**Hand-over note: reaching axis for handling gantries**

I visited a builder of gantries that load packing machines. They need a cantilever toothed belt linear actuator: the head bolts to the gantry and the beam travels through it, carrying the gripper on its end. It mostly hangs upright, but some machines use it level. They would take 1,000 a year, without motor.

**Duty**
- 700 mm of travel, 3 m/s.
- Payload 25 kg, its centre 100 mm beyond the beam's end. Upright, it must be lifted at 15 m/s².
- Level and fully out, the payload may add no more than 1 mm of sag at its centre.
- Repeatability ±0.1 mm; 4,000 km of life.
- The controller does the stopping. The end stops must survive a set-up run at 1 m/s with payload, upright, drive off.

**Room and mass**
- The beam and everything on its ends pass a window 100 x 120 mm.
- Overall length up to 1,450 mm.
- Head with the beam in it: up to 420 long, 220 wide and 160 mm high.
- 25 kg at most; two people fit it by hand.

**What it meets**
- Gantry plate: twelve M6 in two rows 79 mm apart, at 40, 80 and 120 mm either side of the middle; 9 mm centring sleeves at the outer four.
- Their gear motor: 35 N m, 2,000 rpm, 80 mm spigot, four M8 on 75 x 59 mm (rows 33 and 26 mm from the shaft), expanding coupling for a 23 mm bore. It must fit at either end of the drive shaft.
- Gripper plate: four M8 on a 65 mm square, at either end of the beam.
- Sensors and cable clips: 8 mm T-slots.

**Surroundings**
- Indoors, 0 to 50 °C, no water. Cardboard dust and scraps fall on the beam and must stay off the guide.
- Greasing in place, from one side only.

**Cost**
- Factory cost of €1,200 or less.

## Design

## What the beam has to carry

I allow 14 kg for the beam, so 39 kg moves with the payload. Lifting takes 39 × (15 + 9.8) = 970 N. I size the drive for 1,200 N, which leaves a quarter for friction and control.

The level case loads the guide. I add 50 mm to each end of the travel for limit switches, which makes 800 mm between buffers. Fully out, the beam's end is then 1,040 mm from the head's middle and the payload's centre 1,140 mm. The moment is 245 N × 1.14 m + 137 N × 0.4 m = 335 N m.

## Layout around a low head

| Choice | Taken | Weighed against it | Why that loses |
|---|---|---|---|
| Place of the drive | beside the beam, pulley upright | over the rail | the drive reaches 101 mm past the beam; on a 92 mm beam that makes 193 mm, over the 160 allowed |
| Guide | one size 25 rail, two long carriages 185 mm apart | a second such rail and pair | adds 5.0 kg, so 27.5 kg in all |
| | | one carriage | its steel is 78.6 mm long; 0.01 mm of error across it becomes 0.13 mm at the beam's end, against 0.06 mm |
| Pulley | 32 teeth, 160 mm a turn | 40 teeth | 1,200 N × 31.8 mm = 38 N m; the motor gives 35 |
| | | 24 teeth | largest common bearing bore under the teeth is 30 mm, which leaves 3.5 mm of wall round the expanding coupling, against 11 |
| Guide cover | steel strip | bellows | folded to an eighth they need 114 mm at each end, where 33 are free; the axis grows to about 1,440 mm, only 10 under the limit |

The length adds up from the stops: 800 of travel, 324 across the head's stop faces, 48 of buffers, 68 of holders and 40 of end caps make 1,280 mm.

## Getting 1,200 N out of a 5 mm belt

The 75 mm wide belt passes behind one roller, half round the pulley and behind the other roller. Sixteen teeth share the pull, 75 N each. The torque is 1,200 N × 25.5 mm = 30.6 N m, or about 33 with friction. At 3 m/s the pulley turns at 1,125 rpm.

The belt is set to 1,200 N so that no span goes slack. At full thrust near a stroke's end the short span can approach 2,400 N, and a roller turning it through 90° then carries √2 × 2,400 = 3.4 kN. Each roller is 84 mm in diameter and runs on two 6203 bearings.

A screw through each end cap tensions the belt. Left alone it would feel every load swing, so two M6 screws then lock each clamp to the beam. At 9 N m they press with about 7.5 kN each; at a friction of 0.2 they hold 3,000 N against the belt's 2,400, with the tension screw still behind them.

The pulley runs in two 6009 bearings between the lips of slide and housing. The upper outer ring is pressed in; the lower slides, and shims set 0.2 mm of end float. The 23 mm bore and an equal motor face are at both ends, so the motor fits above or below.

## A beam that is stiff and still passes the window

The profile is 90 x 92 mm, with the guide chamber on top, the belt channel on one side and two T-slots on the other. The end caps stand 105 mm high. The steel rail also stiffens the beam; with it I estimate a second moment of about 2 million mm⁴. The payload then adds 245 × 1,047² × 1,232 / (3 × 70,000 × 2.05 million) = 0.8 mm.

The front carriage carries 335 / 0.185 + 190 = 2.0 kN against a rating of 32.7 kN. Load alone would allow a smaller rail.

## Closing the chamber while the head passes

A 0.15 mm spring band, held down by magnetic strips, closes the chamber. Inside the slide it rises 17 mm over acetal bars, clear of the carriage screws. Its bends have a 45 mm radius: 193,000 × 0.15 / (2 × 45.1) = 321 MPa. A deflector at each end lays it down again and a felt wiper is meant to keep dust out.

## Pieces, materials and processes

The cost aim decides the slide. Cut from a block of 360 x 194 x 38 mm it would start at 7.2 kg and end near 2.6 kg, so it is cast.

| Piece | Material | Process and what it asks |
|---|---|---|
| Slide | aluminium A356, T6 | sand cast, milled, gun drilled; drafted pockets |
| Drive housing | 6061-T6 | milled; joint, bearing seat and axle holes in one set-up |
| Profile | 6063-T6 | extruded; rail bed and ends routed |
| Rollers | 6063-T6 | spoked extrusion, turned |
| Pulley | stainless 303 | turned, gaps milled, journals ground |
| Flanges | stainless 303 | turned |
| Roller axles; spacers | C45; 11SMnPb30 | turned; axle seats ground |
| End caps, buffer holders, belt clamps | 6061-T6 | milled |
| Clamp plates | 6061-T6 | laser cut, countersunk |
| Strip clamps | 6061-T6 | sawn, tapped |
| Slide cover | 6061-T6 | laser cut, tongues milled, painted |
| Sliding bars | acetal | laser cut from 5 mm sheet |
| End pieces; deflectors | PC-ABS; acetal | injection moulded, with draft |
| Wipers | felt | die cut |
| Buffers | polyurethane, 90 Shore A | moulded |
| Cover strip | spring steel 301 | cut to length |
| Pressure plates | stainless 304 | laser cut, tumbled |

Rail, rail caps, carriages, belt, bearings, circlips, shims, magnetic strips, nipples, plugs, seals, dowels, washers and screws are bought.

## Order of assembly

1. Screw the rail to the profile, slide on the carriages, and fit magnetic strips, holders and buffers.
2. On the bench, slip the flanges and press the bearings on the pulley, and push it into the warmed slide. No pressing force then passes through the guide's balls.
3. Screw the slide to the carriages. Fit sliding bars and belt clamps, thread the belt and clamp it.
4. Bring in the rollers from the sides and their axles from below. Shim and close the housing.
5. Fit the end caps, tension the belt and lock its clamps.
6. Lay the strip, fit cover and end pieces, and clamp the strip last, once the deflectors have drawn it into its hump.

## Check against the brief

| Target | Verdict |
|---|---|
| 700 mm travel | met: 800 between buffers; the carriages stay 15 mm inside the rail's ends |
| 3 m/s; 25 kg at 15 m/s² | speed and thrust met by calculation: 1,125 rpm; 970 of 1,200 N. Belt not shown: its maker's ratings must cover 2,400 N, and 267 N on each of a clamp's nine teeth |
| Motor 35 N m | load met by calculation: the lift takes 970 N × 25.5 mm = 24.7, which leaves 10 for friction and the motor's own inertia; that inertia is still to be asked for |
| Sag 1 mm | to be tested; estimate 0.8 for the beam alone, to which the carriages' give has to be added |
| ±0.1 mm | to be tested |
| 4,000 km | guide met by calculation: with 0.3 kN more from the belt's offset, 50 km × (32.7 / 2.3)³ is over 140,000 km; bearings too: the weaker 6203 last (9.6 / 1.7)³ = 180 million turns, against 15; belt, strip and bars to be tested |
| Stops at 1 m/s | not yet met: the slide's lugs lack margin; also to be tested: 24 J arrives, one buffer should take about 33; squeezed, it may lift the cover strip |
| Window 100 x 120 | met: 90 x 105 |
| Length 1,450 | met: 1,280, with 170 left for longer stops |
| Head 420 x 220 x 160 | met: 374 x 194 x 137 |
| 25 kg | met: 22.55 |
| Gantry, motor, gripper, T-slots | met: twelve M6 at 40, 80 and 120 in rows 79 apart, four 9 mm sleeve seats; 80 mm recess, M8 on 75 x 59 and 23 mm bore at both shaft ends; M8 on 65 x 65 at both beam ends; 8.2 mm slots. With the motor on top, the gantry plate must end beside it, which its builder has yet to confirm |
| Dust; 0 to 50 °C | to be tested |
| Greasing in place | met: two nipples in the side away from the drive |
| €1,200 | not costed: prices at 1,000 a year have to be gathered before release |

Weak spots, none of them closed yet:

- **Full-speed crash.** At 3 m/s the moving mass holds 176 J. The buffers do not cover that. Before the first run under power the gantry needs a locked guard that keeps people out of the beam's path and from under it, and that holds a beam which breaks out: at the motor's 2,000 rpm that is 5.3 m/s and 555 J, before any fall. The guard is part of the gantry, not of the axis, so the manual must give the gantry's builder these figures and forbid power until it is in place; whether he can provide it is still to be asked.
- **Stop lugs.** At a buffer force of 7 kN I estimate a peak of 155 MPa at the slide's lug root, against a yield of 165. This needs a test, and the casting's order must name the T6 treatment, without which the yield is lower. Upright, a broken lug can drop beam and payload, so before release hydraulic dampers that fit under the cover strip must replace the buffers and bring the peak down to half the yield, the usual margin. That allows 3.7 kN, and 24 J over 10 mm average 2.4; their size has to be worked out, with the turning motor's energy added, and 170 mm of length are free, but a longer beam sags more. The model still has the polyurethane buffers, not these dampers.
- **Cover strip.** Its hump arches to about 1.4 mm under the cover. It needs 12 N of tension, redrawn at each greasing as the bars wear.
- **Holding.** Nothing locks itself; an upright axis needs a braked motor, and I have no word yet that theirs has a brake. The brake is no help once motor or belt is off, so the manual must say to rest the beam on its lower stop or a prop first.
- **Housing.** Milled from a block, it turns most of the metal into chips. It is the first place to look if the cost is missed.

design.py (build123d, millimetres) builds the pieces and their assembly, and ends with product, the parts list, where each made piece names the folder of its shop programs. Its other words: bodies: what moves as one, the first standing still; joins: how the copies of a body hold; joints: a tree, each at 0 in the pose drawn; flexible: thin and springy; stops: copies that meet at the end of a range; couples: gears, screws, belts and cables; order: each copy with the way it comes from, and how far; show: about six seconds of the product at work; stands: false if it is held, hung or bolted down; mounted: what a wall, door or bench holds; bends: pressed aside as the other moves; part_of: the larger machine; in_place: wound, tied or threaded where it sits; yearly: how many are made in a year; spec: the ratings, loads, sizes and flows of such a product; drives: what moves each axis; tools: tool points with their payload; tolerances: datums, sizes and fits that matter, by piece. Part 1 of 2:

FILE: design.py
"""Cantilever toothed belt axis, size 90, stroke 800: the head stands still and the beam moves through it.

x runs along the beam from the middle of the head, y from the beam's middle toward the drive,
and all heights are counted from the beam's underside.
"""
import functools
import math

from build123d import *


# Metric threads and screws
PITCH = {3: 0.5, 5: 0.8, 6: 1, 8: 1.25}
TAP_DRILL = {3: 2.5, 5: 4.2, 6: 5, 8: 6.8}
CLEARANCE = {3: 3.4, 5: 5.5, 6: 6.6, 8: 9}
COUNTERBORE = {5: 9, 6: 11, 8: 15}
CAP_HEAD = {3: (5.5, 2.5), 5: (8.5, 4), 6: (10, 5), 8: (13, 6)}  # ISO 4762: head, key
SLEEVE_D, SLEEVE_DEEP = 9, 2.1  # H7 seats for the user's centring sleeves
EDGE = 0.5  # broken edges and lead-ins
SEAT_PRESS = 0.02  # interference of a bearing or a dowel in aluminium
REAM_STOCK = 0.2  # on the diameter
RELIEF_W, RELIEF_DEEP = 2, 0.3  # run-out for the grinding wheel at a shoulder
MOULDED_R, ROOT_R = 0.6, 0.4  # inside corners of mouldings, and the roots of their bosses
MILLED_R = 3.5  # inside corners that a 6 mm cutter leaves

# Beam
STROKE = 800
BEAM_X = 222.5
PROFILE_L, PROFILE_W, PROFILE_H, PROFILE_R = 1240, 90, 92, 3
PROFILE_FILLET = 0.6
SLOT_MOUTH, SLOT_LIP, SLOT_WIDE, SLOT_SIDE, SLOT_FLOOR = 8.2, 4.5, 20, 7, 12.25  # slot I8
SLOT_PITCH, SLOT_MID_Z = 40, 44.5
CHAMBER_MOUTH, CHAMBER_Y, CHAMBER_Z, CHAMBER_LIP = 50, -30, 60, 5  # guide chamber
CHANNEL_Y, CHANNEL_H = 29, 79  # belt channel
KEYWAY_Y, KEYWAY_H = 26, 16  # guides the belt clamps
MAGNET_Y, MAGNET_L, MAGNET_W, MAGNET_T = 28, PROFILE_L - 2, 3, 2
MAGNET_GROOVE = MAGNET_T + 0.2  # the cover strip seals on the lands beside it
RAIL_RIB_W, RAIL_RIB_Z = 14, 43  # takes the rail screws
NEAR_VOID = [(-33, 6), (-35, 11), (-35, 13), (-29.5, 18.5), (-29.5, 30.5), (-36.5, 37.5), (-40.5, 37.5), (-40.5, 51.5),
             (-36.5, 51.5), (-32, 56), (-15, 56), (-15, 51)]
LOCK_RIB_Y = 15  # a rib behind the keyway takes the belt clamps' lock screws
FAR_VOID = [(LOCK_RIB_Y, 51), (LOCK_RIB_Y, 41), (20, 41), (25, 36), (25, 23), (19, 23), (19, 13), (25, 13), (25, 6)]

# End caps; places are (y, z)
CAP_T, CAP_H = 20, 105
CAP_SCREWS, CAP_SCREW_L = [(20.5, 54.5), (24, 18), (-38.5, 86.5), (-39, 6)], 35
CAP_THREAD = 23  # M5 in the profile's screw channels
CAP_DOWELS = CAP_SCREWS[1:3]  # hollow, round two screws; they centre the payload's face and take its shear
CAP_DOWEL_D, CAP_DOWEL_BORE, CAP_DOWEL_L, CAP_DOWEL_SEAT = 7, 5.3, 8, 4.5
CAP_SQUARE = 65  # four M8 for the payload, about the profile's middle
CAP_CROSS_Z, CAP_CROSS = 35, 20  # four sleeve seats round a smaller one
MIDDLE_SEAT_D, MIDDLE_SEAT_DEEP = 7, 1.6  # for a centring sleeve 7
PAYLOAD_THREAD = 14  # blind, so that the guide chamber stays shut
HEAD_SINK = 0.5  # screw heads lie this far under their faces

# Ball guide: rail 25 with long square blocks
RAIL_L, RAIL_W, RAIL_H, RAIL_WAIST, RAIL_Z = 1120, 23, 22, 16.6, 56
RAIL_PITCH, RAIL_HOLES, RAIL_HOLE, RAIL_SINK, RAIL_SCREW_L = 60, 19, 7, 9, 25
RAIL_CAP_T, RAIL_CAP_PRESS = 2.5, 0.1  # flush caps over the screws, so that the carriages' wipers seal
RAIL_BED_W = 24  # the rail lies against the near shoulder
BLOCK_X, BLOCK_L, BLOCK_STEEL_L, BLOCK_W, BLOCK_H, BLOCK_GAP = 92.5, 104.6, 78.6, 48, 40, 5.5
BLOCK_HOLES, BLOCK_THREAD, BLOCK_SCREW_L = (50, 35), 8, 12
BLOCK_TOP = RAIL_Z + BLOCK_H
BLOCK_SEAT_L, BLOCK_SEAT_W = 88, 49  # the blocks lie against the near shoulder

# Belt drive: round-tooth 5M belt
BELT_PITCH, BELT_W, BELT_Z = 5, 75, 47
BELT_BACK, BELT_LAND = 1.17, 0.57  # back and land, from the pitch line
BELT_TOOTH = [(1.7, 0), (1.42, 1), (0, 2.06)]  # root, flank's end and tip: along, below the land
GROOVE_TOOTH = [(1.85, 0), (1.55, 1.05), (0, 2.16)]  # its gap in pulley and clamps
PULLEY_TEETH, TOOTH_TIP_R = 32, 0.4
FEED = PULLEY_TEETH * BELT_PITCH
PITCH_R = FEED / (2 * math.pi)
TIP_R = PITCH_R - BELT_LAND
PULLEY_Y = 93.5
ROLLER_D, ROLLER_Y = 84, 84
BEND_R = ROLLER_D / 2 + BELT_BACK
ROLLER_X = PITCH_R + BEND_R  # the belt wraps half the pulley
BELT_Y = ROLLER_Y - BEND_R  # pitch line along the beam
LOOP_Y = BELT_Y + BELT_BACK + 0.02  # where the loop leaves the straight spans
BELT_TEETH = (75, 164)  # from the pulley's crown to the front and the rear end

# Belt clamps
CLAMP_H, CLAMP_NOSE, CLAMP_TEETH, CLAMP_PLAY = 78, 62, 9, 0.4
CLAMP_L = CLAMP_NOSE + CLAMP_TEETH * BELT_PITCH
CLAMP_LAND = BELT_Y - BELT_LAND - CHANNEL_Y
CLAMP_RELIEF_D, CLAMP_RELIEF_DEEP, CLAMP_THREAD = 4, 2.5, 9  # the M3 threads start under the teeth
CLAMP_KEY_H, CLAMP_KEY_T = KEYWAY_H - CLAMP_PLAY, CHANNEL_Y - KEYWAY_Y - EDGE
CLAMP_PLATE_L, CLAMP_PLATE_T, CLAMP_SCREW_L, CLAMP_SINK_D = 44, 3, 12, 6.8  # flush with the beam's side
CLAMP_SCREWS = [(x, z) for x in (-12.5, 12.5) for z in (-27, 0, 27)]
TENSION_Y, TENSION_SCREW_L, TENSION_THREAD = 35, 35, 25  # set to 1,200 N, so that no span slackens at full thrust
# Two M6 at 9 N m then lock each clamp to the profile, and take the thrust off the tension screw
LOCK_X, LOCK_PITCH, LOCK_SCREW_L = 573.5, 13, 25  # their middle, from the beam's
LOCK_SLOT_X, LOCK_TRAVEL = 41.5, 9  # the slot's middle from the nose's end; 3 of slack and 6 of take-up
LOCK_RECESS_W, LOCK_RECESS_DEEP = 13, 8
WASHER_BORE, WASHER_D, WASHER_T = 6.4, 12, 1.6  # ISO 7089 M6

# Slide
SLIDE_L, SLIDE_W, SLIDE_Z, SLIDE_TOP, SLIDE_CHAMFER = 360, 96, 94, 117, 1
MOUNT_X, MOUNT_Y, MOUNT_DEEP = (40, 80, 120), 39.5, 12  # M6; the outer ones with sleeve seats
DECK_L, DECK_TOP, DECK_CORNER_Y, DECK_SLOPE, DECK_CROWN_R = 307, 114, 114, 17, 320
WING_Z, CORNER_R = 99, 2
DECK_Z = 88  # joint with the housing
CORED_R, CORED_BOSS_R, CORED_X, CORED_Y, CORED_Z = 39, 15, 50, 53, 98  # cast pockets over the rollers
BAY_X, BAY_L, BAY_W, BAY_Z = 27, 32, 42, 100  # cast pockets between the carriages
CORED_H, CORED_DRAFT, CORED_CORNER, CORED_FILLET = 14, 3, 5, 3  # the sand that forms them
DECK_HOLES, WING_HOLES = ([(side * 140, y) for side in (-1, 1)] for y in (75.5, 95.5))  # M8 for accessories, blind and through
MOTOR_HOLES = [(side * 37.5, y) for side in (-1, 1) for y in (60.5, 119.5)]  # M8
MOTOR_RECESS_D, MOTOR_RECESS_DEEP, MOTOR_THREAD, BEARING_LIP_D = 80, 3, 16, 70
WELL_D = 20  # open holes over the rollers, with the axles' screws at the bottom
WELL_DEEP = 15
HOUSING_SCREWS = [(side * x, y) for side in (-1, 1) for x, y in ((112.5, 63), (51, 131.5))]
HOUSING_SCREW_L, HOUSING_THREAD = 30, 14
DOWELS, DOWEL_D, DOWEL_L, DOWEL_IN, DOWEL_PLAY = [(side * 109, 54) for side in (-1, 1)], 6, 20, 12, 0.02
DOWEL_SEAT_D = DOWEL_D - SEAT_PRESS  # in the slide
DOWEL_ROOM, DOWEL_FLOAT = DOWEL_L - DOWEL_IN + 1, 1  # in the housing
TROUGH_W, TROUGH_Z, WINDOW_W = 63, 108, 64  # the strip's way through the slide
NOSE_X, NOSE_L, NOSE_W, NOSE_Z, NOSE_R = 162, 15.5, 44, 79, 3  # lugs that meet the buffers
RAMP = [(135, TROUGH_Z), (148, 104.5), (NOSE_X, 97)]  # the floor falls close under the strip, to stay thick over the lug

# Grease and sealing air
PORT_Z, PORT_DEEP, PLUG_L = 103, 7, 5
DRILLING_D, OUTLET_D, PORT_PAST = 3, 2, 2  # the upright ports end flat, just under the drillings
NIPPLE_X, NIPPLE_RECESS_D, NIPPLE_RECESS_DEEP = 100, 12, 4  # takes a 7 mm socket
NIPPLE_FLATS, NIPPLE_H, NIPPLE_THREAD = 7, 3, 5.5
NIPPLE_TAPPED = NIPPLE_RECESS_DEEP + NIPPLE_THREAD + 2
SPARE_PORT_Y = 65.5
AIR_X = -5
TOP_PORTS = [(-NIPPLE_X, SPARE_PORT_Y, DECK_TOP), (NIPPLE_X, SPARE_PORT_Y, DECK_TOP), (AIR_X, MOUNT_Y, SLIDE_TOP)]  # M5, plugged
ORING_BORE, ORING_CORD, ORING_SEAT_D, ORING_SEAT_DEEP = 12, 1.5, 15, 1.2  # round the slide's outlet and the carriage's port

HOUSING_CORNER_Y, HOUSING_SLOPE = 90, 25
HOUSING_Z, HOUSING_FLOOR, HOUSING_WALL = 0, 8, 5
HOUSING_BOSS_L, HOUSING_BOSS_Z = 96, 2 * BELT_Z - DECK_TOP  # second motor face
HOUSING_MOUTH, CAVITY_R, CAVITY_CUSP_R = 200, ROLLER_D / 2 + 1, 6
HOUSING_R = 26  # inside corners clear a 50 mm cutter
LIGHTENING_D, LIGHTENING_HOLES = 30, [(side * 133.5, 69) for side in (-1, 1)]
LIFT = -HOUSING_BOSS_Z  # the beam's underside above the floor

# Pulley, on two 6009 bearings
HUB_D, HUB_BORE, PULLEY_L = 45, 23, 126
HUB_BORE_DEEP, HUB_CORE, TEETH_W = 32, 22, 77
JOURNAL_D = HUB_D + 0.01  # shaft seat 6009, k5
FLANGE_D, FLANGE_L, FLANGE_BORE, FLANGE_FLAT_D = 54, 4.5, HUB_D + 0.1, 50.5
BEARING_6009 = (45, 54.6, 75, 16, 8.7)  # bore, inner ring, outside, width, ball
PULLEY_BEARING_Z = TEETH_W / 2 + FLANGE_L  # their inner faces, from the belt's middle
BEARING_LIP_Z = BELT_Z + PULLEY_BEARING_Z + BEARING_6009[3]
# The pair stands between the slide's lip and the housing's; shims are picked at assembly for the end float
SHIM_BORE, SHIM_D, SHIM_T, END_FLOAT = 60, BEARING_6009[2] - 0.1, 1, 0.2
SHIM_Z = 2 * BELT_Z - BEARING_LIP_Z - END_FLOAT - SHIM_T
SLIDING_SEAT_D = BEARING_6009[2] + 0.03  # housing seat 6009, F6: the ring still slides at -10 C

# Rollers, each on two 6203 bearings
BEARING_6203 = (17, 24.4, 40, 12, 6.7)
ROLLER_L, ROLLER_RIM, ROLLER_HUB_D, ROLLER_SPOKES, ROLLER_SPOKE_T = 76, 4, 48, 6, 3.5
ROLLER_BORE = BEARING_6203[2] - SEAT_PRESS  # housing seat 6203, N7
CIRCLIP_T, CIRCLIP_GROOVE_D, CIRCLIP_GROOVE_W = 1.75, 42.5, 1.85  # DIN 472 40
CIRCLIP_BACK, CIRCLIP_LUG, CIRCLIP_HOLE, CIRCLIP_GAP = 3.9, 5.8, 2.5, 7
ROLLER_BEARING_Z = 25  # their inner faces, from the belt's middle
GROOVE_Z = ROLLER_BEARING_Z - CIRCLIP_T  # the flank that each circlip bears on
SPACER_D, SPACER_BORE, RING_EDGE = 23, 17.5, 0.3
AXLE_D, AXLE_COLLAR_D = BEARING_6203[0] - 0.01, SPACER_D - 0.1  # shaft seat 6203, g6
AXLE_FOOT, AXLE_SEAT, AXLE_CHAMFER, AXLE_SCREW_L, AXLE_THREAD = 10, 6, 0.8, 20, 17
AXLE_Z = BELT_Z - ROLLER_BEARING_Z - BEARING_6203[3]  # its collar, under the lower bearing
AXLE_L = DECK_Z + AXLE_SEAT - AXLE_Z  # its screw draws it against the floor of its seat, and clamps no bearing
ROLLER_FLOAT = 0.4  # both inner rings slide on the axle, with this end float between collar and spacer
SPACER_Z = 2 * BELT_Z - AXLE_Z + ROLLER_FLOAT

# Cover strip and its guides
STRIP_W = 62
STRIP_T = 0.15
STRIP_Z, STRIP_FLAT_X, STRIP_R, STRIP_TURN = 109, 133, 45, 30  # its hump inside the slide
STRIP_SIN, STRIP_COS = math.sin(math.radians(STRIP_TURN)), math.cos(math.radians(STRIP_TURN))
STRIP_SLOPE = (STRIP_Z - PROFILE_H - (2 * STRIP_R + STRIP_T) * (1 - STRIP_COS)) / STRIP_SIN  # straight between the bends
STRIP_DOWN_X = STRIP_FLAT_X + (2 * STRIP_R + STRIP_T) * STRIP_SIN + STRIP_SLOPE * STRIP_COS
STRIP_POCKET_W, STRIP_POCKET_TOP, STRIP_POCKET_DEEP = 59, 102.5, 10
STRIP_SLIT_W, STRIP_SLIT_H, STRIP_IN_CAP = 67, 3.5, 9  # clamped at a tension of 12 N, which keeps its hump off the cover
STRIP_CLAMP_W, STRIP_CLAMP_L, STRIP_CLAMP_T = 52, 9.5, 7
STRIP_SCREW_X, STRIP_SCREW_Y, STRIP_KEY_HOLE = 5, 20, 4
STRIP_SCREW_L = 8  # M3 at 0.5 N m, which the pocket's roof bears
PRESSURE_T = 1.5
BAR_Y, BAR_T, BAR_L, BAR_Z = 27, 5, 304, 106  # sliding bars
BAR_FOOT_X, BAR_FOOT_Z = 140, 103  # their ends carry the strip clear of the ramps' brows and round corners
BAR_TAB_X, BAR_TAB_L, BAR_TAB_DEEP = 50, 20, 4
BAR_GROOVE_W, BAR_SLOT_L = BAR_T + 0.4, BAR_TAB_L + BAR_T
COVER_L, COVER_W, COVER_T = SLIDE_L - 0.4, 65, 3
COVER_TOP = SLIDE_TOP - 0.5  # cover and end pieces stay under the mounting face
REBATE_W, REBATE_Z = COVER_W + 0.5, COVER_TOP - COVER_T
TONGUE_L, TONGUE_T = 4, 1.2
END_T, END_W, END_Z, END_R, END_RECESS_D, END_NOTCH = 7, 91, 96, 2.5, 7, 4
END_WALL, END_SIDE_WALL, END_BOSS_WALL, END_DRAFT, RIB_DRAFT, PIN_DRAFT = 1.6, 1.2, 1, 1.5, 1, 0.6
END_SCREW_Y, END_SCREW_Z, END_SCREW_GRIP, END_SCREW_L, END_THREAD = 40, 107, 1.6, 8, 8
PEG_Y, PEG_Z, PEG_D, PEG_L, PEG_BOSS_D = 16.5, 105.5, 3, 4, 5
PEG_PRESS = 0.3  # across the corners of a hexagon, which crush in the round hole
DEFLECTOR_L, DEFLECTOR_W, DEFLECTOR_WALL, DEFLECTOR_RIBS, DEFLECTOR_RIB_PITCH = 20, 59, 2, 6, 11
DEFLECTOR_TOP, DEFLECTOR_TIP_Z, DEFLECTOR_GAP = REBATE_Z - 0.2, 104, 0.8  # wiper and magnets close the gap
WIPER_T, WIPER_TOP, WIPER_PRESS = 5, DEFLECTOR_TOP, 1
WIPER_Z = PROFILE_H + STRIP_T - WIPER_PRESS

# The stroke runs from buffer to buffer; the user's limit switches and braking distance lie inside it.
# Buffers of polyurethane, 90 Shore A: squeezed by half, one takes 33 J at 7 kN, beam and payload at 1.2 m/s
BUFFER_W, BUFFER_H, BUFFER_L, BUFFER_CHAMFER = 38, 12, 24, 1
TENON_W, TENON_H, TENON_L, TENON_PRESS = 30, 6, 6, 0.5
BUFFER_X, BUFFER_Z = STROKE / 2 + NOSE_X, NOSE_Z + BUFFER_H / 2  # the middle of its face, from the beam's middle
HOLDER_X = BUFFER_X + BUFFER_L
HOLDER_L = PROFILE_L / 2 - HOLDER_X  # it backs on the end cap
HOLDER_W, HOLDER_TOP, HOLDER_RECESS_W, HOLDER_FOOT_H, HOLDER_SCREW_X = 46, 91.5, 12, 13, (15, 27)
HOLDER_FOOT_W, HOLDER_STEP = RAIL_W - 1, CHAMBER_Z - RAIL_Z + 1  # it stands in the rail's bed

DOWN = (Align.CENTER, Align.CENTER, Align.MAX)
UP = (Align.CENTER, Align.CENTER, Align.MIN)
SIDES = (-1, 1)


def bore(d, depth):
    """A blind hole under each location."""
    Cylinder(d / 2, depth, align=DOWN, mode=Mode.SUBTRACT)


def cored(d, depth):
    """A moulded hole that narrows from d at its mouth."""
    Cone(d / 2 - depth * math.tan(math.radians(PIN_DRAFT)), d / 2, depth, align=DOWN, mode=Mode.SUBTRACT)


def hollow_out(depth):
    """Sinks the last sketch into a moulding along x, with draft and a rounded floor."""
    for room in extrude(amount=depth, taper=END_DRAFT, mode=Mode.PRIVATE).solids():
        add(room.fillet(MOULDED_R, room.edges().group_by(Axis.X, reverse=depth > 0)[0]), mode=Mode.SUBTRACT)


def seat(d, depth):
    """A fitting bore with a lead-in."""
    bore(d, depth)
    Cone(d / 2, d / 2 + EDGE, EDGE, align=DOWN, mode=Mode.SUBTRACT)


def reamed(d, depth):
    """A blind pin hole; the drill goes 1 deeper than the reamer."""
    seat(d, depth)
    bore(round(d) - REAM_STOCK, depth + 1)


def tapped(size, depth):
    """A blind thread, with its core hole three pitches deeper."""
    bore(size, depth)
    bore(TAP_DRILL[size], depth + 3 * PITCH[size])


def area(u0, u1, v0, v1, mode=Mode.ADD):
    """A rectangle between limits, in the open sketch."""
    with Locations(((u0 + u1) / 2, (v0 + v1) / 2)):
        Rectangle(abs(u1 - u0), abs(v1 - v0), mode=mode)


def facing(way, *points):
    """Locations at the points, with their z axes pointing that way."""
    return [Plane(point, z_dir=way).location for point in points]


def on_top(z, places):
    return facing((0, 0, 1), *[(x, y, z) for x, y in places])


def underneath(z, places):
    return facing((0, 0, -1), *[(x, y, z) for x, y in places])


CAP_SQUARE_HOLES = [(a * CAP_SQUARE / 2, (PROFILE_H + b * CAP_SQUARE) / 2) for a in SIDES for b in SIDES]
CAP_CROSS_HOLES = [(a * CAP_CROSS, CAP_CROSS_Z + b * CAP_CROSS) for a, b in ((1, 0), (0, 1), (-1, 0), (0, -1))]
STRIP_ENDS = [BEAM_X + side * (PROFILE_L / 2 + STRIP_IN_CAP) for side in SIDES]
RAIL_XS = [(k - (RAIL_HOLES - 1) / 2) * RAIL_PITCH for k in range(RAIL_HOLES)]
HOLDER_XS = [side * (HOLDER_X + x) for side in SIDES for x in HOLDER_SCREW_X]
LOCK_XS = [a * LOCK_X + b * LOCK_PITCH / 2 for a in SIDES for b in SIDES]
BLOCK_PLACES = [(a * BLOCK_HOLES[0] / 2, b * BLOCK_HOLES[1] / 2) for a in SIDES for b in SIDES]
BLOCK_SCREWS = [(side * BLOCK_X + x, y) for side in SIDES for x, y in BLOCK_PLACES]
ROLLERS = [(side * ROLLER_X, ROLLER_Y) for side in SIDES]
PULLEY = [(0, PULLEY_Y)]
MOUNT_HOLES = [(a * x, b * MOUNT_Y) for b in SIDES for a in SIDES for x in MOUNT_X[::a]]
SLEEVE_SEATS = [(x, y) for x, y in MOUNT_HOLES if abs(x) == MOUNT_X[-1]]
ORINGS = [(side * (BLOCK_X + NIPPLE_X) / 2, 0) for side in SIDES]
END_SCREWS = [(side * END_SCREW_Y, END_SCREW_Z) for side in SIDES]


# ---------------------------------------------------------------- beam

def profile_section(stock=0):
    """The section in y and z; as extruded it has stock in the rail's bed."""
    half = [(SLOT_MOUTH / 2, -1), (SLOT_MOUTH / 2, SLOT_LIP), (SLOT_WIDE / 2, SLOT_LIP), (SLOT_WIDE / 2, SLOT_SIDE),
            (SLOT_WIDE / 2 - SLOT_FLOOR + SLOT_SIDE, SLOT_FLOOR)]
    rib = [(-RAIL_RIB_W / 2, NEAR_VOID[-1][1]), (-RAIL_RIB_W / 2, RAIL_RIB_Z), (RAIL_RIB_W / 2, RAIL_RIB_Z), (RAIL_RIB_W / 2, FAR_VOID[0][1])]
    with BuildSketch() as section:
        area(-PROFILE_W / 2, PROFILE_W / 2, 0, PROFILE_H)
        with Locations(*[Location((-PROFILE_W / 2, SLOT_MID_Z + side * SLOT_PITCH / 2, 0), (0, 0, -90)) for side in SIDES]):
            Polygon(*half, *[(-u, v) for u, v in half[::-1]], align=None, mode=Mode.SUBTRACT)
        area(-CHAMBER_MOUTH / 2, CHAMBER_MOUTH / 2, CHAMBER_Z, PROFILE_H, Mode.SUBTRACT)
        area(CHAMBER_Y, 0, CHAMBER_Z, PROFILE_H - CHAMBER_LIP, Mode.SUBTRACT)
        area(CHANNEL_Y, PROFILE_W / 2, BELT_Z - CHANNEL_H / 2, BELT_Z + CHANNEL_H / 2, Mode.SUBTRACT)
        area(KEYWAY_Y, CHANNEL_Y, BELT_Z - KEYWAY_H / 2, BELT_Z + KEYWAY_H / 2, Mode.SUBTRACT)
        with Locations(*[(side * MAGNET_Y, PROFILE_H) for side in SIDES]):
            Rectangle(MAGNET_W + 0.2, 2 * MAGNET_GROOVE, mode=Mode.SUBTRACT)
        Polygon(*(NEAR_VOID + rib + FAR_VOID)[::-1], align=None, mode=Mode.SUBTRACT)
        corner = lambda v: abs(v.X) > PROFILE_W / 2 - EDGE and abs(v.Y - PROFILE_H / 2) > PROFILE_H / 2 - EDGE
        square = lambda v: abs(v.Y - PROFILE_H + MAGNET_GROOVE) < 0.01  # floors of the magnet grooves
        fillet([v for v in section.vertices() if not corner(v) and not square(v)], PROFILE_FILLET)
        fillet([v for v in section.vertices() if corner(v)], PROFILE_R)
        area(stock - RAIL_W / 2, RAIL_BED_W - RAIL_W / 2 - stock, RAIL_Z + stock, CHAMBER_Z, Mode.SUBTRACT)  # rail bed 25
        with Locations(*CAP_SCREWS):
            Circle(TAP_DRILL[5] / 2, mode=Mode.SUBTRACT)  # screw channels
    return section.sketch


def make_profile():
    with BuildPart() as profile:
        extrude(Plane.YZ * profile_section(), amount=PROFILE_L / 2, both=True)
        with Locations(*[(x, 0, RAIL_Z) for x in RAIL_XS + HOLDER_XS]):
            bore(6, RAIL_Z - RAIL_RIB_Z)  # M6 through the rib
        with Locations(*facing((0, 1, 0), *[(x, KEYWAY_Y, BELT_Z) for x in LOCK_XS])):
            bore(6, KEYWAY_Y - LOCK_RIB_Y)  # M6 through, for the belt clamps
        for side in SIDES:
            with Locations(*facing((side, 0, 0), *[(side * PROFILE_L / 2, y, z) for y, z in CAP_SCREWS])):
                bore(5, CAP_THREAD)
            with Locations(*facing((side, 0, 0), *[(side * PROFILE_L / 2, y, z) for y, z in CAP_DOWELS])):
                seat(CAP_DOWEL_D + DOWEL_PLAY, CAP_DOWEL_SEAT)
    return profile.part


def cap_dowel_slot():
    """In y and z; it points at the first dowel, so that the second only sets the angle."""
    first, second = map(Vector, CAP_DOWELS)
    with BuildSketch() as slot:
        SlotCenterPoint(second, second + (first - second).normalized() * DOWEL_FLOAT / 2, CAP_DOWEL_D + DOWEL_PLAY)
    return slot.sketch


def make_rear_end_cap():
    """Its inner face lies on x = 0."""
    out = (1, 0, 0)
    with BuildPart() as cap:
        with BuildSketch(Plane.YZ) as outline:
            area(-PROFILE_W / 2, PROFILE_W / 2, 0, CAP_H)
            fillet(outline.vertices(), PROFILE_R)
        extrude(amount=CAP_T)
        chamfer(cap.faces().sort_by(Axis.X)[-1].edges(), EDGE)
        with BuildSketch(Plane.YZ):  # pocket for the strip and its clamp
            with Locations((0, PROFILE_H)):
                RectangleRounded(STRIP_POCKET_W, STRIP_POCKET_TOP - PROFILE_H, 3, align=(Align.CENTER, Align.MIN))
                RectangleRounded(STRIP_SLIT_W, STRIP_SLIT_H, 1.7, align=(Align.CENTER, Align.MIN))
        extrude(amount=STRIP_POCKET_DEEP, mode=Mode.SUBTRACT)
        with Locations(*[(STRIP_SCREW_X, side * STRIP_SCREW_Y, CAP_H) for side in SIDES]):
            bore(STRIP_KEY_HOLE, CAP_H - STRIP_POCKET_TOP)  # the key reaches the clamp's set screws
        with Locations(*facing(out, *[(CAP_T, y, z) for y, z in CAP_SCREWS])):
            bore(CLEARANCE[5], CAP_T)
            bore(COUNTERBORE[5], 5 + HEAD_SINK)
        with Locations(*facing((-1, 0, 0), (0, *CAP_DOWELS[0]))):
            reamed(CAP_DOWEL_D + DOWEL_PLAY, CAP_DOWEL_SEAT)
        extrude(Plane.YZ * cap_dowel_slot(), amount=CAP_DOWEL_SEAT, dir=out, mode=Mode.SUBTRACT)
        with Locations(*facing(out, (CAP_T, TENSION_Y, BELT_Z))):
            bore(CLEARANCE[8], CAP_T)
            bore(COUNTERBORE[8], 8 + HEAD_SINK)
        with Locations(*facing(out, *[(CAP_T, y, z) for y, z in CAP_SQUARE_HOLES])):
            tapped(8, PAYLOAD_THREAD)
        with Locations(*facing(out, *[(CAP_T, y, z) for y, z in CAP_CROSS_HOLES])):
            bore(SLEEVE_D, SLEEVE_DEEP)
        with Locations(*facing(out, (CAP_T, 0, CAP_CROSS_Z))):
            bore(MIDDLE_SEAT_D, MIDDLE_SEAT_DEEP)
    return cap.part


def make_front_end_cap():
    with BuildPart() as cap:
        add(make_rear_end_cap())
        mirror(about=Plane.YZ, mode=Mode.REPLACE)
    return cap.part


def rail_section(play):
    """Rail 25, grown by the play."""
    w, n, h = RAIL_W / 2 + play, RAIL_WAIST / 2 + play, RAIL_H
    with BuildSketch(Plane.YZ) as section:
        Polygon((0, -play), (w, -play), (w, h * 0.45), (n, h * 0.58), (n, h * 0.68), (w, h * 0.8), (w, h * 0.95 + play),
                (w - h * 0.05, h + play), (0, h + play), align=None)
        mirror(about=Plane.YZ)
    return section.sketch


def make_guide_rail():
    with BuildPart() as rail:
        extrude(rail_section(0), amount=RAIL_L / 2, both=True)
        with Locations(*[(x, 0, RAIL_H) for x in RAIL_XS]):
            CounterBoreHole(RAIL_HOLE / 2, COUNTERBORE[6] / 2, RAIL_SINK)
    return rail.part


def make_rail_cap():
    """Its top lies on z = 0."""
    with BuildPart() as cap:
        Cylinder((COUNTERBORE[6] + RAIL_CAP_PRESS) / 2, RAIL_CAP_T, align=DOWN)
        chamfer(cap.edges().group_by(Axis.Z)[0], EDGE)
    return cap.part


def make_guide_carriage():
    high = BLOCK_H - BLOCK_GAP
    with BuildPart() as carriage:
        with Locations((0, 0, BLOCK_GAP)):
            Box(BLOCK_STEEL_L, BLOCK_W, high, align=UP)
            chamfer(carriage.edges().filter_by(Axis.X).group_by(Axis.Z)[-1], 0.8)
            Box(BLOCK_L - 4, BLOCK_W - 1.5, high - 2.5, align=UP)  # end caps, where the balls turn
            Box(BLOCK_L, BLOCK_W - 3, high - 3.5, align=UP)  # end wipers
        extrude(rail_section(0.15), amount=BLOCK_L / 2, both=True, mode=Mode.SUBTRACT)
        with Locations(*on_top(BLOCK_H, BLOCK_PLACES)):
            bore(6, BLOCK_THREAD)
        with Locations((0, 0, BLOCK_H)):
            bore(DRILLING_D, BLOCK_H - RAIL_H)  # grease port on top, made to order
    return carriage.part


def make_buffer_holder():
    """Its pocketed face lies on x = 0, its foot on z = 0 in the rail's bed."""
    with BuildPart() as holder:
        with BuildSketch(Plane.YZ):
            area(-HOLDER_FOOT_W / 2, HOLDER_FOOT_W / 2, 0, HOLDER_STEP)
            area(-HOLDER_W / 2, HOLDER_W / 2, HOLDER_STEP, HOLDER_TOP - RAIL_Z)
        extrude(amount=HOLDER_L)
        with BuildSketch(Plane.XY.offset(HOLDER_FOOT_H)):  # room for the screws; the cheeks beside it pass a blow on to the end cap
            SlotCenterPoint((HOLDER_L, 0), (HOLDER_SCREW_X[0], 0), HOLDER_RECESS_W)
        extrude(amount=HOLDER_TOP - RAIL_Z, mode=Mode.SUBTRACT)
        with BuildSketch(Plane.YZ):
            with Locations((0, BUFFER_Z - RAIL_Z)):
                SlotOverall(TENON_W, TENON_H)
        extrude(amount=TENON_L + EDGE, mode=Mode.SUBTRACT)
        with Locations(*[(x, 0, HOLDER_FOOT_H) for x in HOLDER_SCREW_X]):
            bore(CLEARANCE[6], HOLDER_FOOT_H)
    return holder.part


def make_buffer():
    """Its striking face lies on x = 0; its tenon is squeezed into the holder's pocket."""
    with BuildPart() as buffer:
        with BuildSketch(Plane.YZ):
            SlotOverall(BUFFER_W, BUFFER_H)
        extrude(amount=BUFFER_L)
        with BuildSketch(Plane.YZ.offset(BUFFER_L)):
            SlotOverall(TENON_W + TENON_PRESS, TENON_H + TENON_PRESS)
        extrude(amount=TENON_L)
        ends = buffer.faces().sort_by(Axis.X)
        chamfer(ends[0].edges() + ends[-1].edges(), BUFFER_CHAMFER)
    return buffer.part


# ---------------------------------------------------------------- belt and clamps

def belt_point(s, h):
    """The point s along the pitch line from the pulley's crown, and h toward the belt's back."""
    side, s = math.copysign(1, s), abs(s)
    on_pulley, on_roller = PITCH_R * math.pi / 2, BEND_R * math.pi / 2
    if s <= on_pulley:
        turn = s / PITCH_R
        return side * (PITCH_R + h) * math.sin(turn), PULLEY_Y + (PITCH_R + h) * math.cos(turn)
    s -= on_pulley
    if s <= PULLEY_Y - ROLLER_Y:
        return side * (PITCH_R + h), PULLEY_Y - s
    s -= PULLEY_Y - ROLLER_Y
    if s <= on_roller:
        turn = s / BEND_R
        return side * (ROLLER_X - (BEND_R - h) * math.cos(turn)), ROLLER_Y - (BEND_R - h) * math.sin(turn)
    return side * (ROLLER_X + s - on_roller), BELT_Y + h


def tooth_points(form, place):
    """Five points round one tooth or gap; place(along, depth) lays them out."""
    return [place(-u, depth) for u, depth in form] + [place(u, depth) for u, depth in form[1::-1]]


def tooth_edges(points):
    """Flank, round tip and flank."""
    a, b, tip, c, d = points
    return [Edge.make_line(a, b), Edge.make_three_point_arc(b, tip, c), Edge.make_line(c, d)]


# The clamps' outer faces, from the head's middle: each lies a nose beyond the belt's last tooth.
CLAMP_XS = [belt_point(side * (teeth + 0.5) * BELT_PITCH, 0)[0] + side * CLAMP_NOSE for side, teeth in zip(SIDES, BELT_TEETH)]
CLAMP_PLATE_XS = [x - side * (CLAMP_NOSE + CLAMP_L) / 2 for side, x in zip(SIDES, CLAMP_XS)]


@functools.cache
def whole_belt():
    """One open length from clamp to clamp, drawn as it lies, the middle of its width on z = 0."""
    teeth = [tooth_points(BELT_TOOTH, lambda u, depth: belt_point(k * BELT_PITCH + u, -BELT_LAND - depth))
             for k in range(-BELT_TEETH[0], BELT_TEETH[1] + 1)]
    back_y, back_r = BELT_Y + BELT_BACK, PITCH_R + BELT_BACK
    with BuildPart() as belt:
        with BuildSketch(Plane.XY.offset(-BELT_W / 2)):
            with BuildLine():
                for side, end in zip(SIDES, (teeth[0][0], teeth[-1][-1])):  # the smooth back
                    Polyline(end, (end[0], back_y), (side * ROLLER_X, back_y))
                    RadiusArc((side * ROLLER_X, back_y), (side * back_r, ROLLER_Y), side * ROLLER_D / 2)
                    Line((side * back_r, ROLLER_Y), (side * back_r, PULLEY_Y))
                CenterArc(PULLEY[0], back_r, 0, 180)
                add([edge for tooth in teeth for edge in tooth_edges(tooth)] + [Edge.make_line(a[-1], b[0]) for a, b in zip(teeth, teeth[1:])])
            make_face()
        extrude(amount=BELT_W)
        with Locations(*facing((0, 1, 0), *[(middle + x, back_y, z) for middle in CLAMP_PLATE_XS for x, z in CLAMP_SCREWS])):
            bore(CLEARANCE[3], BELT_PITCH)  # punched for the clamp screws
    return belt.part


def belt_stretch(x0, x1, y0, y1):
    with BuildPart() as stretch:
        add(whole_belt())
        with BuildSketch():
            area(x0, x1, y0, y1)
        extrude(amount=BELT_W, both=True, mode=Mode.INTERSECT)
    return stretch.part


def make_belt_loop():
    return belt_stretch(-DECK_L, DECK_L, LOOP_Y, DECK_L)


def make_belt_front_span():
    return belt_stretch(-PROFILE_L, 0, 0, LOOP_Y)


def make_belt_rear_span():
    return belt_stretch(0, PROFILE_L, 0, LOOP_Y)


def lock_slot(width):
    """Along the belt clamp's nose."""
    with BuildSketch() as slot:
        with Locations((LOCK_SLOT_X, 0)):
            SlotCenterToCenter(LOCK_PITCH + LOCK_TRAVEL, width)
    return slot.sketch


def make_belt_clamp():
    """Its nose ends on x = 0, its back lies on y = 0, and its teeth follow toward +x."""
    with BuildPart() as clamp:
        with BuildSketch(Plane.YZ) as section:
            area(0, PROFILE_W / 2 - CHANNEL_Y, -CLAMP_H / 2, CLAMP_H / 2)
            chamfer(section.vertices().group_by(Axis.X)[0], EDGE)
            area(-CLAMP_KEY_T, 0, -CLAMP_KEY_H / 2, CLAMP_KEY_H / 2)
        extrude(amount=CLAMP_L)
        with BuildSketch():
            area(CLAMP_NOSE, CLAMP_L, CLAMP_LAND, PROFILE_W)
            for k in range(CLAMP_TEETH):
                gap = tooth_points(GROOVE_TOOTH, lambda u, depth: (CLAMP_NOSE + (k + 0.5) * BELT_PITCH + u, CLAMP_LAND - depth))
                make_face([*tooth_edges(gap), Edge.make_line(gap[-1], gap[0])])
        extrude(amount=CLAMP_H, both=True, mode=Mode.SUBTRACT)
        with Locations(*facing((0, 1, 0), *[((CLAMP_NOSE + CLAMP_L) / 2 + x, CLAMP_LAND, z) for x, z in CLAMP_SCREWS])):
            Hole(TAP_DRILL[3] / 2)
            bore(3, CLAMP_THREAD)
            bore(CLAMP_RELIEF_D, CLAMP_RELIEF_DEEP)
        with Locations(*facing((-1, 0, 0), (0, TENSION_Y - CHANNEL_Y, 0))):
            tapped(8, TENSION_THREAD)
        outside = Plane.XZ.offset(CHANNEL_Y - PROFILE_W / 2)
        extrude(outside * lock_slot(LOCK_RECESS_W), amount=LOCK_RECESS_DEEP, mode=Mode.SUBTRACT)
        extrude(outside * lock_slot(CLEARANCE[6]), amount=PROFILE_W / 2 - KEYWAY_Y, mode=Mode.SUBTRACT)
    return clamp.part


def make_clamp_plate():
    with BuildPart() as plate:
        with BuildSketch():
            RectangleRounded(CLAMP_PLATE_L, BELT_W, 2)
        extrude(amount=CLAMP_PLATE_T)
        with Locations(*on_top(CLAMP_PLATE_T, CLAMP_SCREWS)):
            CounterSinkHole(CLEARANCE[3] / 2, CLAMP_SINK_D / 2, counter_sink_angle=90)
    return plate.part


# ---------------------------------------------------------------- head

def deck_plan():
    """Square ends, sloping shoulders and a round crown."""
    peak = DECK_CORNER_Y + DECK_L / 2 * math.tan(math.radians(DECK_SLOPE))
    with BuildSketch() as plan:
        Polygon((-DECK_L / 2, SLIDE_W / 2), (DECK_L / 2, SLIDE_W / 2), (DECK_L / 2, DECK_CORNER_Y), (0, peak),
                (-DECK_L / 2, DECK_CORNER_Y), align=None)
        fillet(plan.vertices().sort_by(Axis.Y)[-1], DECK_CROWN_R)
        fillet([v for v in plan.vertices() if abs(v.Y - DECK_CORNER_Y) < EDGE], CORNER_R)
    return plan.sketch


def slide_plan():
    """The bar over the beam, with a window for the strip at each end, and the deck beside it."""
    with BuildSketch() as plan:
        Rectangle(SLIDE_L, SLIDE_W)
        add(deck_plan())
        for side in SIDES:
            area(side * NOSE_X, side * SLIDE_L, -WINDOW_W / 2, WINDOW_W / 2, Mode.SUBTRACT)
        fillet([v for v in plan.vertices() if abs(v.X) < SLIDE_L / 2 - EDGE and v.Y < SLIDE_W / 2 + EDGE], MILLED_R)
    return plan.sketch


def housing_back():
    """A bar along the beam, a bulge round each roller, and a slope from each bulge to the middle."""
    bulge, slope = CAVITY_R + HOUSING_WALL, math.radians(HOUSING_SLOPE)
    x, y = ROLLER_X + bulge * math.sin(slope), ROLLER_Y + bulge * math.cos(slope)
    with BuildSketch() as back:
        area(-SLIDE_L / 2, SLIDE_L / 2, SLIDE_W / 2, HOUSING_CORNER_Y)
        Polygon(ROLLERS[0], ROLLERS[1], (x, y), (0, y + x * math.tan(slope)), (-x, y), align=None)
        with Locations(*ROLLERS):
            Circle(bulge)
        fillet([v for v in back.vertices() if abs(v.X) < DECK_L / 2 and abs(v.Y - HOUSING_CORNER_Y) < EDGE], HOUSING_R)
    return back.sketch


def housing_plan():
    """Its ends and its crown are flush with the deck's."""
    with BuildSketch() as plan:
        add(housing_back())
        add(deck_plan(), mode=Mode.INTERSECT)
        fillet([v for v in plan.vertices() if abs(v.X) > DECK_L / 2 - EDGE and v.Y > ROLLER_Y], CORNER_R)
    return plan.sketch


def cavity_plan():
    """Room for pulley and rollers, open toward the beam."""
    with BuildSketch() as cavity:
        with Locations(*ROLLERS, *PULLEY):
            Circle(CAVITY_R)
        area(-HOUSING_MOUTH / 2, HOUSING_MOUTH / 2, 0, ROLLER_Y)
        fillet(cavity.vertices().group_by(Axis.Y)[-1], CAVITY_CUSP_R)
    return cavity.sketch


def slide_pockets():
    """The rooms that stay as cast in the slide's underside."""
    with BuildPart() as pockets:
        with BuildSketch(Plane.XY.offset(CORED_Z - CORED_H)) as horseshoe:
            with Locations(ROLLERS[1]):
                Circle(CORED_R)
                Circle(CORED_BOSS_R, mode=Mode.SUBTRACT)
            area(0, ROLLER_X, ROLLER_Y - CORED_BOSS_R, ROLLER_Y + CORED_BOSS_R, Mode.SUBTRACT)  # ties the axle's boss to the pulley's
            area(CORED_X, DECK_L, CORED_Y, DECK_L, Mode.INTERSECT)
            fillet([v for v in horseshoe.vertices() if v.X < CORED_X + EDGE or v.Y < CORED_Y + EDGE], CORED_CORNER)
        with BuildSketch(Plane.XY.offset(BAY_Z - CORED_H)):
            with Locations((BAY_X, 0)):
                RectangleRounded(BAY_L, BAY_W, CORED_CORNER)
        extrude(amount=CORED_H, dir=(0, 0, 1), taper=CORED_DRAFT)
        fillet(pockets.edges().filter_by_position(Axis.Z, CORED_Z - EDGE, BAY_Z + EDGE), CORED_FILLET)
        mirror(about=Plane.YZ)
    return pockets.part


def strip_ramp():
    """The room over the rear ramp, by which the strip leaves the trough."""
    with BuildPart() as ramp:
        for (x0, z0), (x1, z1) in zip(RAMP, RAMP[1:]):
            fall = Vector(x1 - x0, 0, z1 - z0)
            with BuildSketch(Plane.XY.offset(z0)):
                with Locations((x0, 0)):
                    RectangleRounded(SLIDE_L / 2, TROUGH_W, MILLED_R, align=(Align.MIN, Align.CENTER))
            extrude(amount=fall.length, dir=fall.normalized())
    return ramp.part


def lug_plan(grown=0):
    """The rear lug from below, grown at its back and sides."""
    with BuildSketch() as plan:
        area(NOSE_X - NOSE_L - grown, NOSE_X, -NOSE_W / 2 - grown, NOSE_W / 2 + grown)
        fillet(plan.vertices().group_by(Axis.X)[0], NOSE_R + grown)
    return plan.sketch


def stop_lug():
    """The rear lug with its rounded root, on a patch of the slide's floor."""
    with BuildPart() as lug:
        extrude(Plane.XY.offset(SLIDE_Z) * lug_plan(NOSE_R + EDGE), amount=EDGE)
        extrude(Plane.XY.offset(SLIDE_Z) * lug_plan(), amount=NOSE_Z - SLIDE_Z)
        root = lug.edges().filter_by_position(Axis.Z, SLIDE_Z - 0.01, SLIDE_Z + 0.01)
        fillet([edge for edge in root if edge.center().X > NOSE_X - NOSE_L - EDGE and abs(edge.center().Y) < NOSE_W / 2 + EDGE], NOSE_R)
    return lug.part


def make_slide():
    near = -SLIDE_W / 2
    with BuildPart() as slide:
        extrude(Plane.XY.offset(SLIDE_Z) * slide_plan(), amount=SLIDE_TOP - SLIDE_Z)
        with BuildSketch(Plane.YZ):
            area(-near, DECK_L, DECK_TOP, SLIDE_TOP)  # the deck lies under the mounting face
            area(ROLLER_Y, DECK_L, SLIDE_Z, WING_Z)
        extrude(amount=SLIDE_L / 2, both=True, mode=Mode.SUBTRACT)
        chamfer(slide.edges().group_by(SortBy.LENGTH)[-1], SLIDE_CHAMFER)
        extrude(Plane.XY.offset(DECK_Z) * housing_plan(), amount=WING_Z - DECK_Z)
        with PolarLocations(0, 2):
            add(stop_lug())
        add(slide_pockets(), mode=Mode.SUBTRACT)

        with Locations((0, 0, SLIDE_TOP)):  # the strip's trough, and a rebate for the cover
            Box(SLIDE_L, TROUGH_W, SLIDE_TOP - TROUGH_Z, align=DOWN, mode=Mode.SUBTRACT)
            Box(SLIDE_L, REBATE_W, SLIDE_TOP - REBATE_Z, align=DOWN, mode=Mode.SUBTRACT)
        with PolarLocations(0, 2):
            add(strip_ramp(), mode=Mode.SUBTRACT)
        with Locations(*[(0, side * BAR_Y, BAR_Z) for side in SIDES]):  # grooves for the sliding bars
            Box(2 * NOSE_X, BAR_GROOVE_W, TROUGH_Z - BAR_Z, align=UP, mode=Mode.SUBTRACT)
        with BuildSketch(Plane.XY.offset(BAR_Z)):
            with GridLocations(2 * BAR_TAB_X, 2 * BAR_Y, 2, 2):
                SlotOverall(BAR_SLOT_L, BAR_GROOVE_W)
        extrude(amount=-BAR_TAB_DEEP - EDGE, mode=Mode.SUBTRACT)
        with BuildSketch(Plane.XY.offset(BAR_Z)):  # deeper for the bars' feet
            with GridLocations(BAR_L, 2 * BAR_Y, 2, 2):
                SlotCenterToCenter(BAR_L - 2 * BAR_FOOT_X, BAR_GROOVE_W)
        extrude(amount=BAR_FOOT_Z - BAR_Z, mode=Mode.SUBTRACT)

        with BuildSketch(Plane.XY.offset(SLIDE_Z)):  # seats for square block 25, long
            with Locations(*[(side * BLOCK_X, (BLOCK_SEAT_W - BLOCK_W) / 2) for side in SIDES]):
                RectangleRounded(BLOCK_SEAT_L, BLOCK_SEAT_W, MILLED_R)
        extrude(amount=BLOCK_TOP - SLIDE_Z, mode=Mode.SUBTRACT)
        with Locations(*on_top(TROUGH_Z, BLOCK_SCREWS)):
            bore(CLEARANCE[6], TROUGH_Z - BLOCK_TOP)
            bore(COUNTERBORE[6], 6 + 2 * HEAD_SINK)
        with Locations(*on_top(SLIDE_TOP, MOUNT_HOLES)):
            tapped(6, MOUNT_DEEP)
        with Locations(*on_top(SLIDE_TOP, SLEEVE_SEATS)):
            bore(SLEEVE_D, SLEEVE_DEEP)
        for side in SIDES:  # for the end pieces
            with Locations(*facing((side, 0, 0), *[(side * SLIDE_L / 2, y, z) for y, z in END_SCREWS])):
                tapped(3, END_THREAD)

        with Locations(*on_top(DECK_TOP, PULLEY)):  # motor face
            seat(MOTOR_RECESS_D, MOTOR_RECESS_DEEP)
            bore(BEARING_LIP_D, DECK_TOP - DECK_Z)
        with Locations(*on_top(DECK_TOP, MOTOR_HOLES + DECK_HOLES)):
            tapped(8, MOTOR_THREAD)
        with Locations(*on_top(DECK_TOP, WING_HOLES)):
            bore(8, DECK_TOP - WING_Z)
        with Locations(*underneath(DECK_Z, PULLEY)):  # housing seat 6009, N7
            seat(BEARING_6009[2] - SEAT_PRESS, BEARING_LIP_Z - DECK_Z)
        with Locations(*on_top(DECK_TOP, ROLLERS)):
            bore(WELL_D, WELL_DEEP)
            bore(CLEARANCE[8], DECK_TOP - DECK_Z)
        with Locations(*underneath(DECK_Z, ROLLERS)):
            seat(BEARING_6203[0], AXLE_SEAT)
        with Locations(*on_top(DECK_TOP, HOUSING_SCREWS)):
            bore(CLEARANCE[6], DECK_TOP - DECK_Z)
            bore(COUNTERBORE[6], 6 + HEAD_SINK)
        with Locations(*underneath(DECK_Z, DOWELS)):
            reamed(DOWEL_SEAT_D, DOWEL_IN)

        with Locations(*facing((0, -1, 0), *[(side * NIPPLE_X, near, PORT_Z) for side in SIDES])):  # grease
            bore(NIPPLE_RECESS_D, NIPPLE_RECESS_DEEP)
            tapped(6, NIPPLE_TAPPED)
            bore(DRILLING_D, SPARE_PORT_Y - near)
        with Locations(*underneath(BLOCK_TOP, ORINGS)):
            bore(ORING_SEAT_D, ORING_SEAT_DEEP)
        with Locations(*facing((0, -1, 0), (AIR_X, near, PORT_Z))):  # sealing air
            tapped(5, PORT_DEEP)
            bore(DRILLING_D, MOUNT_Y - near)
        with Locations(*underneath(SLIDE_Z, [(x, 0) for x, _, _ in TOP_PORTS])):
            bore(OUTLET_D, PORT_Z - SLIDE_Z)
        for x, y, z in TOP_PORTS:
            with Locations((x, y, z)):
                bore(5, PORT_DEEP)
                bore(TAP_DRILL[5], z - PORT_Z + PORT_PAST)
    return slide.part


def make_drive_housing():
    with BuildPart() as housing:
        extrude(Plane.XY.offset(HOUSING_Z) * housing_plan(), amount=DECK_Z - HOUSING_Z)
        with BuildSketch(Plane.XY.offset(HOUSING_BOSS_Z)):
            add(housing_plan())
            area(-HOUSING_BOSS_L / 2, HOUSING_BOSS_L / 2, 0, DECK_L, Mode.INTERSECT)
        extrude(amount=HOUSING_Z - HOUSING_BOSS_Z)
        extrude(Plane.XY.offset(HOUSING_FLOOR) * cavity_plan(), amount=DECK_Z - HOUSING_FLOOR, mode=Mode.SUBTRACT)
        with Locations(*on_top(DECK_Z, LIGHTENING_HOLES)):
            bore(LIGHTENING_D, DECK_Z - HOUSING_FLOOR)
        with Locations(*on_top(HOUSING_FLOOR, PULLEY)):  # housing seat 6009, F6
            seat(SLIDING_SEAT_D, HOUSING_FLOOR - SHIM_Z)
            bore(BEARING_LIP_D, HOUSING_FLOOR - HOUSING_BOSS_Z)
        with Locations(*on_top(HOUSING_FLOOR, ROLLERS)):
            seat(SPACER_D, HOUSING_FLOOR - HOUSING_Z)
        with Locations(*on_top(DECK_Z, HOUSING_SCREWS)):
            tapped(6, HOUSING_THREAD)
        with Locations(*on_top(DECK_Z, DOWELS[:1])):
            reamed(DOWEL_D + DOWEL_PLAY, DOWEL_ROOM)
        with BuildSketch(Plane.XY.offset(DECK_Z)):  # the second dowel only sets the angle
            with Locations(DOWELS[1]):
                SlotCenterToCenter(DOWEL_FLOAT, DOWEL_D + DOWEL_PLAY)
        extrude(amount=-DOWEL_ROOM, mode=Mode.SUBTRACT)
        with Locations(*underneath(HOUSING_BOSS_Z, PULLEY)):
            seat(MOTOR_RECESS_D, MOTOR_RECESS_DEEP)
        with Locations(*underneath(HOUSING_BOSS_Z, MOTOR_HOLES)):
            tapped(8, MOTOR_THREAD)
    return housing.part


def pulley_gap():
    """Five points round the gap at +y."""
    return tooth_points(GROOVE_TOOTH, lambda u, depth: ((TIP_R - depth) * math.sin(u / PITCH_R), (TIP_R - depth) * math.cos(u / PITCH_R)))


def pulley_section():
    """32 gaps of the 5M form; the rounded tips spare the belt's facing."""
    gap = pulley_gap()
    mouth = [Edge.make_line(gap[-1], (0, PITCH_R)), Edge.make_line((0, PITCH_R), gap[0])]
    with BuildSketch() as section:
        Circle(TIP_R)
        with PolarLocations(0, PULLEY_TEETH):
            add(Face(Wire(tooth_edges(gap) + mouth)), mode=Mode.SUBTRACT)
        fillet([v for v in section.vertices() if Vector(v).length > TIP_R - 0.01], TOOTH_TIP_R)
    return section.sketch


def relief(d, z0, z1):
    """The wheel's run-out in a ground seat of diameter d."""
    with BuildPart() as groove:
        with BuildSketch(Plane.XZ):
            area(d / 2 - RELIEF_DEEP, d / 2 + EDGE, z0, z1)
        revolve()
    return groove.part

def make_drive_pulley():
    with BuildPart() as pulley:
        Cylinder(JOURNAL_D / 2, PULLEY_L)
        chamfer(pulley.edges().filter_by(GeomType.CIRCLE), EDGE)
        for side in SIDES:
            add(relief(HUB_D, side * TEETH_W / 2, side * (TEETH_W / 2 + RELIEF_W)), mode=Mode.SUBTRACT)
        extrude(pulley_section(), amount=TEETH_W / 2, both=True)
        Hole(HUB_CORE / 2)
        with Locations(*on_top(PULLEY_L / 2, [(0, 0)]), *underneath(-PULLEY_L / 2, [(0, 0)])):
            seat(HUB_BORE, HUB_BORE_DEEP)  # H7, for the motor's expanding coupling
    return pulley.part


def ring(inside, outside, length):
    """A turned ring that stands on z = 0."""
    with BuildPart() as part:
        Cylinder(outside / 2, length, align=UP)
        Hole(inside / 2)
        chamfer(part.edges().filter_by(GeomType.CIRCLE), RING_EDGE)
    return part.part


def make_pulley_flange():
    """Both faces flare, so that it leads the belt in whichever way round it is fitted."""
    half = [(FLANGE_BORE / 2, RING_EDGE), (FLANGE_BORE / 2 + RING_EDGE, 0), (FLANGE_FLAT_D / 2, 0), (FLANGE_D / 2, EDGE)]
    with BuildPart() as flange:
        with BuildSketch(Plane.XZ):
            Polygon(*half, *[(r, FLANGE_L - z) for r, z in half[::-1]], align=None)
        revolve()
    return flange.part


def roller_section(stock=0):
    """The extruded drum: rim, spokes and hub; as extruded it has stock on the rim and in the bore."""
    with BuildSketch() as windows:
        Circle(ROLLER_D / 2 - ROLLER_RIM)
        Circle(ROLLER_HUB_D / 2, mode=Mode.SUBTRACT)
        with PolarLocations(ROLLER_D / 4, ROLLER_SPOKES):
            Rectangle(ROLLER_D / 2, ROLLER_SPOKE_T, mode=Mode.SUBTRACT)
        fillet(windows.vertices(), 2)
    with BuildSketch() as section:
        Circle(ROLLER_D / 2 + stock)
        Circle(ROLLER_BORE / 2 - stock, mode=Mode.SUBTRACT)
        add(windows.sketch, mode=Mode.SUBTRACT)
    return section.sketch


def make_roller():
    """One bore takes both bearings; each stops on a circlip."""
    with BuildPart() as roller:
        extrude(roller_section(), amount=ROLLER_L / 2, both=True)
        chamfer(roller.edges().filter_by(GeomType.CIRCLE).group_by(SortBy.RADIUS)[-1], RING_EDGE)
        with Locations(*on_top(ROLLER_L / 2, [(0, 0)]), *underneath(-ROLLER_L / 2, [(0, 0)])):
            seat(ROLLER_BORE, EDGE)
        with Locations(*[(0, 0, side * (GROOVE_Z + CIRCLIP_GROOVE_W / 2)) for side in SIDES]):
            Cylinder(CIRCLIP_GROOVE_D / 2, CIRCLIP_GROOVE_W, mode=Mode.SUBTRACT)
    return roller.part
